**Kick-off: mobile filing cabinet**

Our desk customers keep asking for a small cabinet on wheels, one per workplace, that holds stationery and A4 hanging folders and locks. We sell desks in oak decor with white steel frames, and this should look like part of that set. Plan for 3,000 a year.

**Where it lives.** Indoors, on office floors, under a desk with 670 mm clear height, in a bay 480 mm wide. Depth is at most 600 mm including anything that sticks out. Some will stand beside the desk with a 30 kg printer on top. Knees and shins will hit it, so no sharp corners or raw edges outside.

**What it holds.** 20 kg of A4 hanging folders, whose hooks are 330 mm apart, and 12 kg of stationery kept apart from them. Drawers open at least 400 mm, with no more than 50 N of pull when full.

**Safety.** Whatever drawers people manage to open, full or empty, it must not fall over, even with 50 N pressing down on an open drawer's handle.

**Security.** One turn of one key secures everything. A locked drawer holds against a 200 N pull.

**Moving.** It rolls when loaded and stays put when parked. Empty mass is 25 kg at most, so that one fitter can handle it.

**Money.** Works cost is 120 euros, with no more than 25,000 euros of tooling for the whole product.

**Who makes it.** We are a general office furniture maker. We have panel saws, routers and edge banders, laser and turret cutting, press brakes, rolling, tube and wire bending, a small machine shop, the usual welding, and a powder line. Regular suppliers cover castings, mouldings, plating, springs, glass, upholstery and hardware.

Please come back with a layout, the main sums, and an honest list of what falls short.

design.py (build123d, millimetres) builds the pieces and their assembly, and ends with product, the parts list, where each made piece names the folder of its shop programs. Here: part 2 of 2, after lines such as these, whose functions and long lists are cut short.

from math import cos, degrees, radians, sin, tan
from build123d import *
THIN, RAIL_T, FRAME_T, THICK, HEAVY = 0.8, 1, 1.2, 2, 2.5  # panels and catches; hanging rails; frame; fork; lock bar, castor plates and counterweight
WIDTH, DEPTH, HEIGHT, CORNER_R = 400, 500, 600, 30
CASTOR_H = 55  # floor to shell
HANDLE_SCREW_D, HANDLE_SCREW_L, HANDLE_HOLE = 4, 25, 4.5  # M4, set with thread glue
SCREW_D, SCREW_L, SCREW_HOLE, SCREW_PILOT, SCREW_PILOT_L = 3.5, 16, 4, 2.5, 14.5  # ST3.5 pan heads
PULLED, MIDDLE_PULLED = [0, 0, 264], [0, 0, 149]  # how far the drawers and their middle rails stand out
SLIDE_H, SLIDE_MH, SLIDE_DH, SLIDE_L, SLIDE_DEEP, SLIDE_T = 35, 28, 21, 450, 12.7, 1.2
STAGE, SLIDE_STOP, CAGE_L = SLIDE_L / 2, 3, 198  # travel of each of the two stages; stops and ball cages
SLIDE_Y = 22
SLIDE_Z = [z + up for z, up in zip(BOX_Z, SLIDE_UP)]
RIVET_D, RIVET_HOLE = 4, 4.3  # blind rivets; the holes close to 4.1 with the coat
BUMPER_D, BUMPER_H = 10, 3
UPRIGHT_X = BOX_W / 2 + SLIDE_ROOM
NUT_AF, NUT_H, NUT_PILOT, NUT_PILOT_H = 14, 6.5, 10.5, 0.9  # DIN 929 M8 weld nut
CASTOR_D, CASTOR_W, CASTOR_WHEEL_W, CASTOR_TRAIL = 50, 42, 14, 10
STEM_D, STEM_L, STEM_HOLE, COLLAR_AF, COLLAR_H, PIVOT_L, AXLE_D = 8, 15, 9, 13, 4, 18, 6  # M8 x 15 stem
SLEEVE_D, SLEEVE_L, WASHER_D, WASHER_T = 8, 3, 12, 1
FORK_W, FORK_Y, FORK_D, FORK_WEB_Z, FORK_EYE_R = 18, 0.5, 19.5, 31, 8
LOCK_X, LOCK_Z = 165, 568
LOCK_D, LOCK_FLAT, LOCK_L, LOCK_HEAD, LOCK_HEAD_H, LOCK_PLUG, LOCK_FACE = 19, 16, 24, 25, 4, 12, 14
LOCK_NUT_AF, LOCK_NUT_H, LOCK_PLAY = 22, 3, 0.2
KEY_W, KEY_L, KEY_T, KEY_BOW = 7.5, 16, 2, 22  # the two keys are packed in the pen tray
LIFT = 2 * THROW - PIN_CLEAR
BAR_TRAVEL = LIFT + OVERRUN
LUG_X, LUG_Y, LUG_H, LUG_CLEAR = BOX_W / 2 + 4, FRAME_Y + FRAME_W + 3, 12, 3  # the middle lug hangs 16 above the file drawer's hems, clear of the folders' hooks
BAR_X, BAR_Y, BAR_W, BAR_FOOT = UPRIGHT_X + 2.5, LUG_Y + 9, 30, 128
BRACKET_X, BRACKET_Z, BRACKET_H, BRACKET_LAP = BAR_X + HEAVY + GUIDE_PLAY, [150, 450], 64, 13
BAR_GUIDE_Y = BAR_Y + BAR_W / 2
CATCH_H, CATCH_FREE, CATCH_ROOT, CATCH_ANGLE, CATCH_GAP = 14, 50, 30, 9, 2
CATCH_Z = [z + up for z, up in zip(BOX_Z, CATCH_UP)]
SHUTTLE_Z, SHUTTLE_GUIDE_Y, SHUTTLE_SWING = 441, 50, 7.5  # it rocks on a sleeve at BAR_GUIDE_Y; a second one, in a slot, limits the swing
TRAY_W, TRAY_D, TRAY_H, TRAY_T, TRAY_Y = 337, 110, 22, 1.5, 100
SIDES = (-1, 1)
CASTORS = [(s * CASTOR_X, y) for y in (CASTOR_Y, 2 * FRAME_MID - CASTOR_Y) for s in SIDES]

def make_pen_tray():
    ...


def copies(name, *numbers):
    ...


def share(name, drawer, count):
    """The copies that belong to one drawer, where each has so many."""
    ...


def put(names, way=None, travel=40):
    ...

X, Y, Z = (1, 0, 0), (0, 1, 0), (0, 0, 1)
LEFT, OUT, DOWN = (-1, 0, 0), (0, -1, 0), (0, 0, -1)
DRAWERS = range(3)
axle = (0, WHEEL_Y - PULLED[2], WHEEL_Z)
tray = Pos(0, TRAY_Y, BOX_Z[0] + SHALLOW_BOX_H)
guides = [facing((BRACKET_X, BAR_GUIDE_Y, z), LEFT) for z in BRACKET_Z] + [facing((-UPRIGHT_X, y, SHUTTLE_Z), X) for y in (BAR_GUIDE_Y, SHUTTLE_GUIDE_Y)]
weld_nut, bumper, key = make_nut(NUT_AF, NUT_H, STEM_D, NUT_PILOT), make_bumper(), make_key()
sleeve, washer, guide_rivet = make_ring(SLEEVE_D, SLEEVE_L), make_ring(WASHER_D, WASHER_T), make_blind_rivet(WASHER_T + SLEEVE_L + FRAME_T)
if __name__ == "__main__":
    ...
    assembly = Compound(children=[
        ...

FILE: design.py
        *[place * Pos(0, 0, SLEEVE_L) * washer for place in guides],  # Guide washer
        *[place * Pos(0, 0, SLEEVE_L + WASHER_T) * guide_rivet for place in guides],  # Guide rivet
        tray * make_pen_tray(),  # Pen tray-1
        *[tray * Pos(0, s * KEY_BOW, TRAY_T - TRAY_H) * key for s in SIDES],  # Key
    ])

    WHITE = "#f2f2ef paint"
    SLIDE = "ball-bearing drawer slide 35 x 450 of 1.2 mm steel, with hold-in detent and release lever, full extension, 35 kg"
    PLAIN_CASTOR = "twin-wheel castor 50, hoodless, M8 x 15 with locking patch, 50 kg"
    CASTOR = PLAIN_CASTOR + ", brake with long pedal"
    LOCK = "pedestal cam lock 19 x 24 with drive pin, 180 degrees"
    PLATED = {"material": "mild steel", "finish": "zinc steel"}
    RIVET = {"bought": "steel blind rivet 4 x 6, dome, zinc steel, grip 1 to 2.5", **PLATED, "grams": 1.1, "set": True}
    NAMES = ["top", "middle", "file"]
    FRONTS = ["Top front-1", "Middle front-1", "File front-1"]
    BANDS = ["Top band-1", "Middle band-1", "File band-1"]
    WASHERS = [share("Front washer", 0, 6), share("Front washer", 1, 6), copies("Front washer", *range(13, 21))]
    CASTOR_PARTS = [[f"{kind} {part}-{n}" for part in ("stem", "body", "wheels")] for kind in ("Castor", "Plain castor") for n in (1, 2)]
    WASHER = {"bought": "large or penny washer ISO7093 M4, 12 x 1, zinc steel", **PLATED, "grams": 0.8}
    BODIES = copies("Shallow body", 1, 2) + ["File body-1"]
    INNER_FRONTS = copies("Shallow inner front", 1, 2) + ["File inner front-1"]
    BACKS = copies("Shallow back", 1, 2) + ["File back-1"]
    UPRIGHTS = [("Left upright-1", "Base channel-1"), ("Right upright-1", "Base channel-1"), ("Right upright-2", "Base channel-2"), ("Left upright-2", "Base channel-2")]
    EXTRAS = [["Cam strip-1", *share("Cam rivet", 0, 3), "Lock barrel-1", "Lock nut-1", "Pen tray-1", *copies("Key", 1, 2)], ["Cam strip-2", *share("Cam rivet", 1, 3)],
              ["Fork-1", "Axle sleeve-1", "Axle-1", *copies("Fork screw", 1, 2), *copies("Hanging rail", 1, 2)]]
    SLIDE_X = UPRIGHT_X - SLIDE_DEEP / 2

    def made(material, finish, *names):
        return {name: {"folder": name.lower().replace(" ", "_"), "material": material, "finish": finish} for name in names}

    def thread(male, d, pitch, start, end):
        return [{"male": male, "d": d, "pitch": pitch, "from": [0, 0, start], "to": [0, 0, end]}]

    def castor(kind, name, body_grams):
        nylon = {"bought": name, "material": "pa6", "finish": "black plastic"}
        return {f"{kind} stem": {"bought": name, "material": "zinc steel", "finish": "zinc steel", "grams": 18, "threads": thread(True, STEM_D, 1.25, 0, STEM_L)},
                f"{kind} body": {**nylon, "grams": body_grams}, f"{kind} wheels": {**nylon, "grams": 40}}

    def opened(d, out):
        """Joint values at which a drawer stands so far out; the middle rails go half as far."""
        slide = out / 2 - MIDDLE_PULLED[d]
        return {f"{NAMES[d]} slide": slide, f"{NAMES[d]} slide right": slide, f"{NAMES[d]} drawer": out - PULLED[d] - slide}

    def frame_steps(n):
        """Frame n is welded in a jig before it goes into the shell."""
        left, right = f"Left upright-{n}", f"Right upright-{n}"
        seats = [{"group": f"seat {k}", "steps": [put(f"Castor plate-{k}"), put(f"Castor nut-{k}", Z)]} for k in (2 * n - 1, 2 * n)]
        return [put(f"Base channel-{n}"), put(left, Z), put(right, Z), put(f"Top rail-{n}", Z), *seats, *[put("@" + seat["group"], Z) for seat in seats]]

    def guide_steps(n, inward):
        return [{"put": share(name, n, 2), "path": [[40 * inward, 0, 0], [0, 0, 50], [0, -150, 0]]} for name in ("Guide sleeve", "Guide washer", "Guide rivet")]

    def drawer_steps(d):
        left, right = share("Drawer rail", d, 2)
        rivets = share("Drawer rivet", d, 6)
        cam = [put(f"Cam strip-{d + 1}", LEFT), put(share("Cam rivet", d, 3), LEFT)] if d < 2 else []
        fork, fork_screws = ([put("@fork", DOWN, 70)], copies("Fork screw", 1, 2)) if d == 2 else ([], [])
        return [put(BODIES[d]), put(INNER_FRONTS[d], OUT), put(BACKS[d], Y), put(f"Catch-{d + 1}", X), put(share("Catch rivet", d, 2), X), *cam,
                put(left, LEFT), put(right, X), put(rivets[:3], X), put(rivets[3:], LEFT), put(f"@{NAMES[d]} front", OUT), *fork, put(WASHERS[d], Y),
                put(share("Front screw", d, 4) + fork_screws, Y), put(f"Handle-{d + 1}", OUT), put(share("Handle screw", d, 2), Y)]

    product = {
        "name": "Three-drawer mobile filing pedestal",
        "yearly": 3000,
        "pieces": {
            "Shell": {"folder": "shell", "material": "steel DC01", "finish": WHITE, "set": True},  # its rims are roller-hemmed once frames and back are in, before coating
            **made("steel DC01", WHITE, "Base", "Back", "Top rail", "Right upright", "Left upright", "Bar bracket", "Shallow body", "Shallow inner front",
                   "Shallow back", "File body", "File inner front", "File back", "Hanging rail", "Fork"),
            **made("mild steel S235", WHITE, "Base channel", "Counterweight", "Handle"),
            **made("structural steel S355", WHITE, "Castor plate"),
            **made("structural steel S355", "zinc steel", "Lock bar"),
            "Catch": {"folder": "catch", "material": "spring steel", "finish": "blackened steel", "flexible": True},
            **made("MDF", "beech", "Top front", "Middle front", "File front"),  # melamine-faced with a bleached oak decor, as pale as beech
            **made("PA6", "black plastic", "Fifth wheel", "Shuttle"),
            **made("acetal (POM)", "white plastic", "Cam strip"),
            **made("HIPS", "black plastic", "Pen tray"),
            **{f"{name} band": {"bought": "ABS edge band 2 x 22, oak decor, from the roll", "material": "ABS", "finish": "beech", "grams": grams}
               for name, grams in (("Top", 37), ("Middle", 38), ("File", 48))},
            "Cabinet rail": {"bought": SLIDE, "material": "zinc steel", "finish": "zinc steel", "grams": 195},
            "Middle rail": {"bought": SLIDE, "material": "zinc steel", "finish": "zinc steel", "grams": 180},
            "Drawer rail": {"bought": SLIDE, "material": "zinc steel", "finish": "zinc steel", "grams": 145},
            **castor("Castor", CASTOR, 25),
            **castor("Plain castor", PLAIN_CASTOR, 22),
            "Castor nut": {"bought": "hexagon weld nut DIN 929 M8, plain", "material": "mild steel", "finish": WHITE, "grams": 6, "threads": thread(False, STEM_D, 1.25, -NUT_PILOT_H, NUT_H)},
            "Lock barrel": {"bought": LOCK, "material": "zinc die-cast", "finish": "chrome", "grams": 26, "threads": thread(True, LOCK_D, 1, 0, -LOCK_L)},
            "Lock plug": {"bought": LOCK, "material": "zinc die-cast", "finish": "chrome", "grams": 26},
            "Lock nut": {"bought": LOCK, "material": "zinc steel", "finish": "zinc steel", "grams": 3, "threads": thread(False, LOCK_D, 1, 0, LOCK_NUT_H)},
            "Key": {"bought": "cut key, nickel-plated brass", "material": "brass", "finish": "nickel", "grams": 7},
            "Cabinet rivet": {**RIVET, "bought": "steel blind rivet 4 x 8, dome, zinc steel, grip 2.5 to 4.5"},  # the coated stack is 2.6
            "Drawer rivet": RIVET,
            "Catch rivet": RIVET,
            "Cam rivet": {**RIVET, "bought": "steel blind rivet 4 x 16, dome, zinc steel, grip 8.5 to 12", "grams": 1.8},
            "Guide rivet": {**RIVET, "bought": "steel blind rivet 4 x 10, dome, zinc steel, grip 4.5 to 6.5"},
            "Guide washer": WASHER,
            "Front washer": WASHER,
            "Guide sleeve": {"bought": f"steel spacer sleeve M4 x {SLEEVE_L}, plain, outside {SLEEVE_D}", **PLATED, "grams": 0.8},
            "Axle sleeve": {"bought": f"steel spacer sleeve M4 x {FORK_W - 2 * THICK}, plain, outside {SLEEVE_D}", **PLATED, "grams": 4},
            "Axle": {"bought": f"RIVET {RIVET_D}x{FORK_W}"},
            "Handle screw": {"bought": f"ISO7045 M{HANDLE_SCREW_D}x{HANDLE_SCREW_L}"},
            "Front screw": {"bought": f"TAPPING {SCREW_D}x{SCREW_L}"},
            "Fork screw": {"bought": f"TAPPING {SCREW_D}x{SCREW_L}"},

            "Bumper": {"bought": f"FOOT {BUMPER_D}x{BUMPER_H}"},
        },
        "bodies": {
            "cabinet": ["Shell-1"],
            **{f"{NAMES[d]} slide{side}": [rail] for d in DRAWERS for side, rail in zip(("", " right"), share("Middle rail", d, 2))},
            **{f"{NAMES[d]} drawer": [BODIES[d], INNER_FRONTS[d], BACKS[d], FRONTS[d], BANDS[d], f"Handle-{d + 1}", f"Catch-{d + 1}", *share("Catch rivet", d, 2), *share("Drawer rail", d, 2),
                                      *share("Drawer rivet", d, 6), *WASHERS[d], *share("Front screw", d, 4), *share("Handle screw", d, 2), *EXTRAS[d]] for d in DRAWERS},
            "plug": ["Lock plug-1"],
            "lock bar": ["Lock bar-1"],
            "shuttle": ["Shuttle-1"],
            "fifth wheel": ["Fifth wheel-1"],
            **{f"castor {n}": [parts[1]] for n, parts in enumerate(CASTOR_PARTS, 1)},
            **{f"wheels {n}": [parts[2]] for n, parts in enumerate(CASTOR_PARTS, 1)},
        },
        "joins": [
            *[["Shell-1", name, "weld"] for name in ("Base-1", "Back-1", *copies("Top rail", 1, 2, 3, 4), *copies("Base channel", 1, 2))],  # spot welds
            ["Counterweight-1", "Back-1", "weld"],  # spot welds
            *[["Shell-1", post, "weld"] for post, _ in UPRIGHTS],  # spot welds along the flange
            *[[post, foot, "weld"] for post, foot in UPRIGHTS],  # MIG
            *[[f"{side} upright-{n}", f"Top rail-{n}", "weld"] for side in ("Left", "Right") for n in (1, 2)],  # MIG
            *[[f"Castor plate-{n}", name, "weld"] for n, pair in enumerate(UPRIGHTS, 1) for name in pair],  # MIG
            *[[f"Castor nut-{n}", f"Castor plate-{n}", "weld"] for n in range(1, 5)],  # projection welds; the threads are plugged for coating
            *[[f"Bar bracket-{n}", f"{side} upright-1", "weld"] for n, side in enumerate(("Right", "Right", "Left"), 1)],  # spot welds
            *[[BODIES[d], name, "weld"] for d in DRAWERS for name in (INNER_FRONTS[d], BACKS[d])],  # spot welds
            *[[band, board, "glue"] for band, board in zip(BANDS, FRONTS)],  # hot melt
            *[[f"Bumper-{n + 1}", UPRIGHTS[n % 2][0], "glue"] for n in range(6)],
            *[[rail, "File body-1", "rests"] for rail in copies("Hanging rail", 1, 2)],
            ["Pen tray-1", "Shallow body-1", "rests"],
            *[[name, "Pen tray-1", "rests"] for name in copies("Key", 1, 2)],
        ],
        "joints": [
            *[{"name": f"{NAMES[d]} slide{side}", "type": "slide", "on": "cabinet", "moves": f"{NAMES[d]} slide{side}", "at": [s * SLIDE_X, SLIDE_Y, SLIDE_Z[d]], "axis": OUT,
               "range": [-MIDDLE_PULLED[d], STAGE - MIDDLE_PULLED[d]], "after": {f"{NAMES[d]} drawer": STAGE + MIDDLE_PULLED[d] - PULLED[d]}} for d in DRAWERS for s, side in zip(SIDES, ("", " right"))],
            *[{"name": f"{NAMES[d]} drawer", "type": "slide", "on": f"{NAMES[d]} slide", "moves": f"{NAMES[d]} drawer", "at": [-SLIDE_X, SLIDE_Y, SLIDE_Z[d]], "axis": OUT,
               "range": [MIDDLE_PULLED[d] - PULLED[d], STAGE + MIDDLE_PULLED[d] - PULLED[d]], "comes_out": True} for d in DRAWERS],  # once the release levers are lifted
            {"name": "lock", "type": "hinge", "on": "top drawer", "moves": "plug", "at": [LOCK_X, 0, LOCK_Z], "axis": Y, "range": [0, 180]},
            {"name": "bar", "type": "slide", "on": "cabinet", "moves": "lock bar", "at": [BAR_X, BAR_GUIDE_Y, BRACKET_Z[1]], "axis": Z, "range": [0, BAR_TRAVEL],
             "holds_by": ["Lock bar-1", "Lock plug-1"]},
            {"name": "interlock", "type": "hinge", "on": "cabinet", "moves": "shuttle", "at": [-UPRIGHT_X, BAR_GUIDE_Y, SHUTTLE_Z], "axis": LEFT, "range": [0, SHUTTLE_SWING]},
            {"name": "fifth wheel", "type": "hinge", "on": "file drawer", "moves": "fifth wheel", "at": axle, "axis": X},
            *[{"name": f"swivel {n}", "type": "hinge", "on": "cabinet", "moves": f"castor {n}", "at": [x, y, CASTOR_H], "axis": Z} for n, (x, y) in enumerate(CASTORS, 1)],
            *[{"name": f"wheels {n}", "type": "hinge", "on": f"castor {n}", "moves": f"wheels {n}", "at": [x, y + CASTOR_TRAIL, CASTOR_D / 2], "axis": X} for n, (x, y) in enumerate(CASTORS, 1)],
        ],
        "stops": [*[{"joint": "bar", "at": at, "between": ["Lock bar-1", "Guide sleeve-2"]} for at in (0, BAR_TRAVEL)],
                  *[{"joint": "interlock", "at": at, "between": ["Shuttle-1", "Guide sleeve-4"]} for at in (0, SHUTTLE_SWING)]],
        "followers": [{"joint": "bar", "between": ["Lock bar-1", "Lock plug-1"], "pushed": True},  # both ways, by the pin in its slot
                      {"joint": "interlock", "between": ["Shuttle-1", "Cam strip-2"], "toward": -1}],  # falls back by its weight
        "bends": [[name, "Lock bar-1"] for name in copies("Catch", 2, 3)],  # the bar rises only while the top drawer is shut
        "rolls": {"along": OUT, "wheels": [[f"wheels {n}", parts[2]] for n, parts in enumerate(CASTOR_PARTS, 1)]},
        "order": [
            {"group": "front frame", "steps": frame_steps(1) + [put(copies("Bar bracket", 1, 2, 3), Y)]},
            {"group": "rear frame", "steps": frame_steps(2)},
            {"group": "back", "steps": [put("Back-1"), put("Counterweight-1", OUT)]},
            put("Shell-1"),
            *[put(name, Y, DEPTH) for name in ("@front frame", "Top rail-3", "Top rail-4", "@rear frame")],
            put("Base-1", DOWN), put("@back", Y),
            {"put": ["Lock bar-1"], "path": [[0, 10, 0], [-30, 0, 0], [0, 0, -20], [0, -130, 0]]},
            *guide_steps(0, -1),
            *[{"put": [f"Cabinet rail-{n}", f"Middle rail-{n}"], "path": [[30 if n % 2 else -30, 0, 0], [0, -DEPTH, 0]]} for n in range(1, 7)],
            *[put(share("Cabinet rivet", n, 2), LEFT if n % 2 else X) for n in range(4)],  # through the middle rails' windows
            *[{**put(share("Cabinet rivet", n, 2), LEFT if n % 2 else X), "aside": {f"Middle rail-{n + 1}": [0, MIDDLE_PULLED[2], 0]}} for n in (4, 5)],
            put(copies("Bumper", *range(1, 7)), OUT),
            *[put(parts, DOWN) for parts in CASTOR_PARTS],
            *[{"group": f"{NAMES[d]} front", "steps": [put(FRONTS[d]), put(BANDS[d], OUT)]} for d in DRAWERS],
            {"group": "wheel", "steps": [put("Fifth wheel-1"), put("Axle sleeve-1", X)]},
            {"group": "fork", "steps": [put("Fork-1"), put("@wheel", DOWN), put("Axle-1", X)]},
            {"group": "file", "steps": drawer_steps(2) + [put(copies("Hanging rail", 1, 2), Z, 60)]},  # each rail goes askew into one slot, is swung square, slid back into the other and dropped
            {"group": "middle", "steps": drawer_steps(1)},
            {"group": "top", "steps": drawer_steps(0) + [put(["Lock barrel-1", "Lock plug-1"], OUT, 60), put("Lock nut-1", Y), put("Pen tray-1", Z), put(copies("Key", 1, 2), Z)]},
            put("@file", OUT, DEPTH), put("@middle", OUT, DEPTH),
            {"put": ["Shuttle-1"], "path": [[0, 0, 14.5], [30, 0, 0], [0, 0, 50], [0, -120, 0]]}, *guide_steps(1, 1),
            put("@top", OUT, DEPTH),
        ],
        "show": [
            {"move": opened(2, 0), "seconds": 0.8},
            {"move": opened(0, 340), "seconds": 0.7},
            {"move": opened(0, 0), "seconds": 0.6},
            {"move": opened(1, 340), "seconds": 0.7},
            {"move": {"lock": 180}, "seconds": 0.5},
            {"move": opened(1, 0), "seconds": 0.7},
            {"move": {"roll": 150}, "seconds": 0.7},
            {"move": {"lock": 0}, "seconds": 0.5},
            {"move": opened(2, SLIDE_L), "seconds": 1.1},
        ],
        "carries": [{"on": [name], "newtons": load} for name, load in zip(BODIES, (75, 75, 250))],
        "spec": {"size": [WIDTH, None, HEIGHT], "grams": 29000, "work": [{"drive": "lock", "by": "finger", "out": "bar", "travel": LIFT}],
                 "loads": [{"on": "Lock bar-1", "newtons": 220, "way": OUT, "at": [LUG_X + 4, LUG_Y + HEAVY, CATCH_Z[1] - CATCH_H]}]},  # a pull on a locked drawer
    }
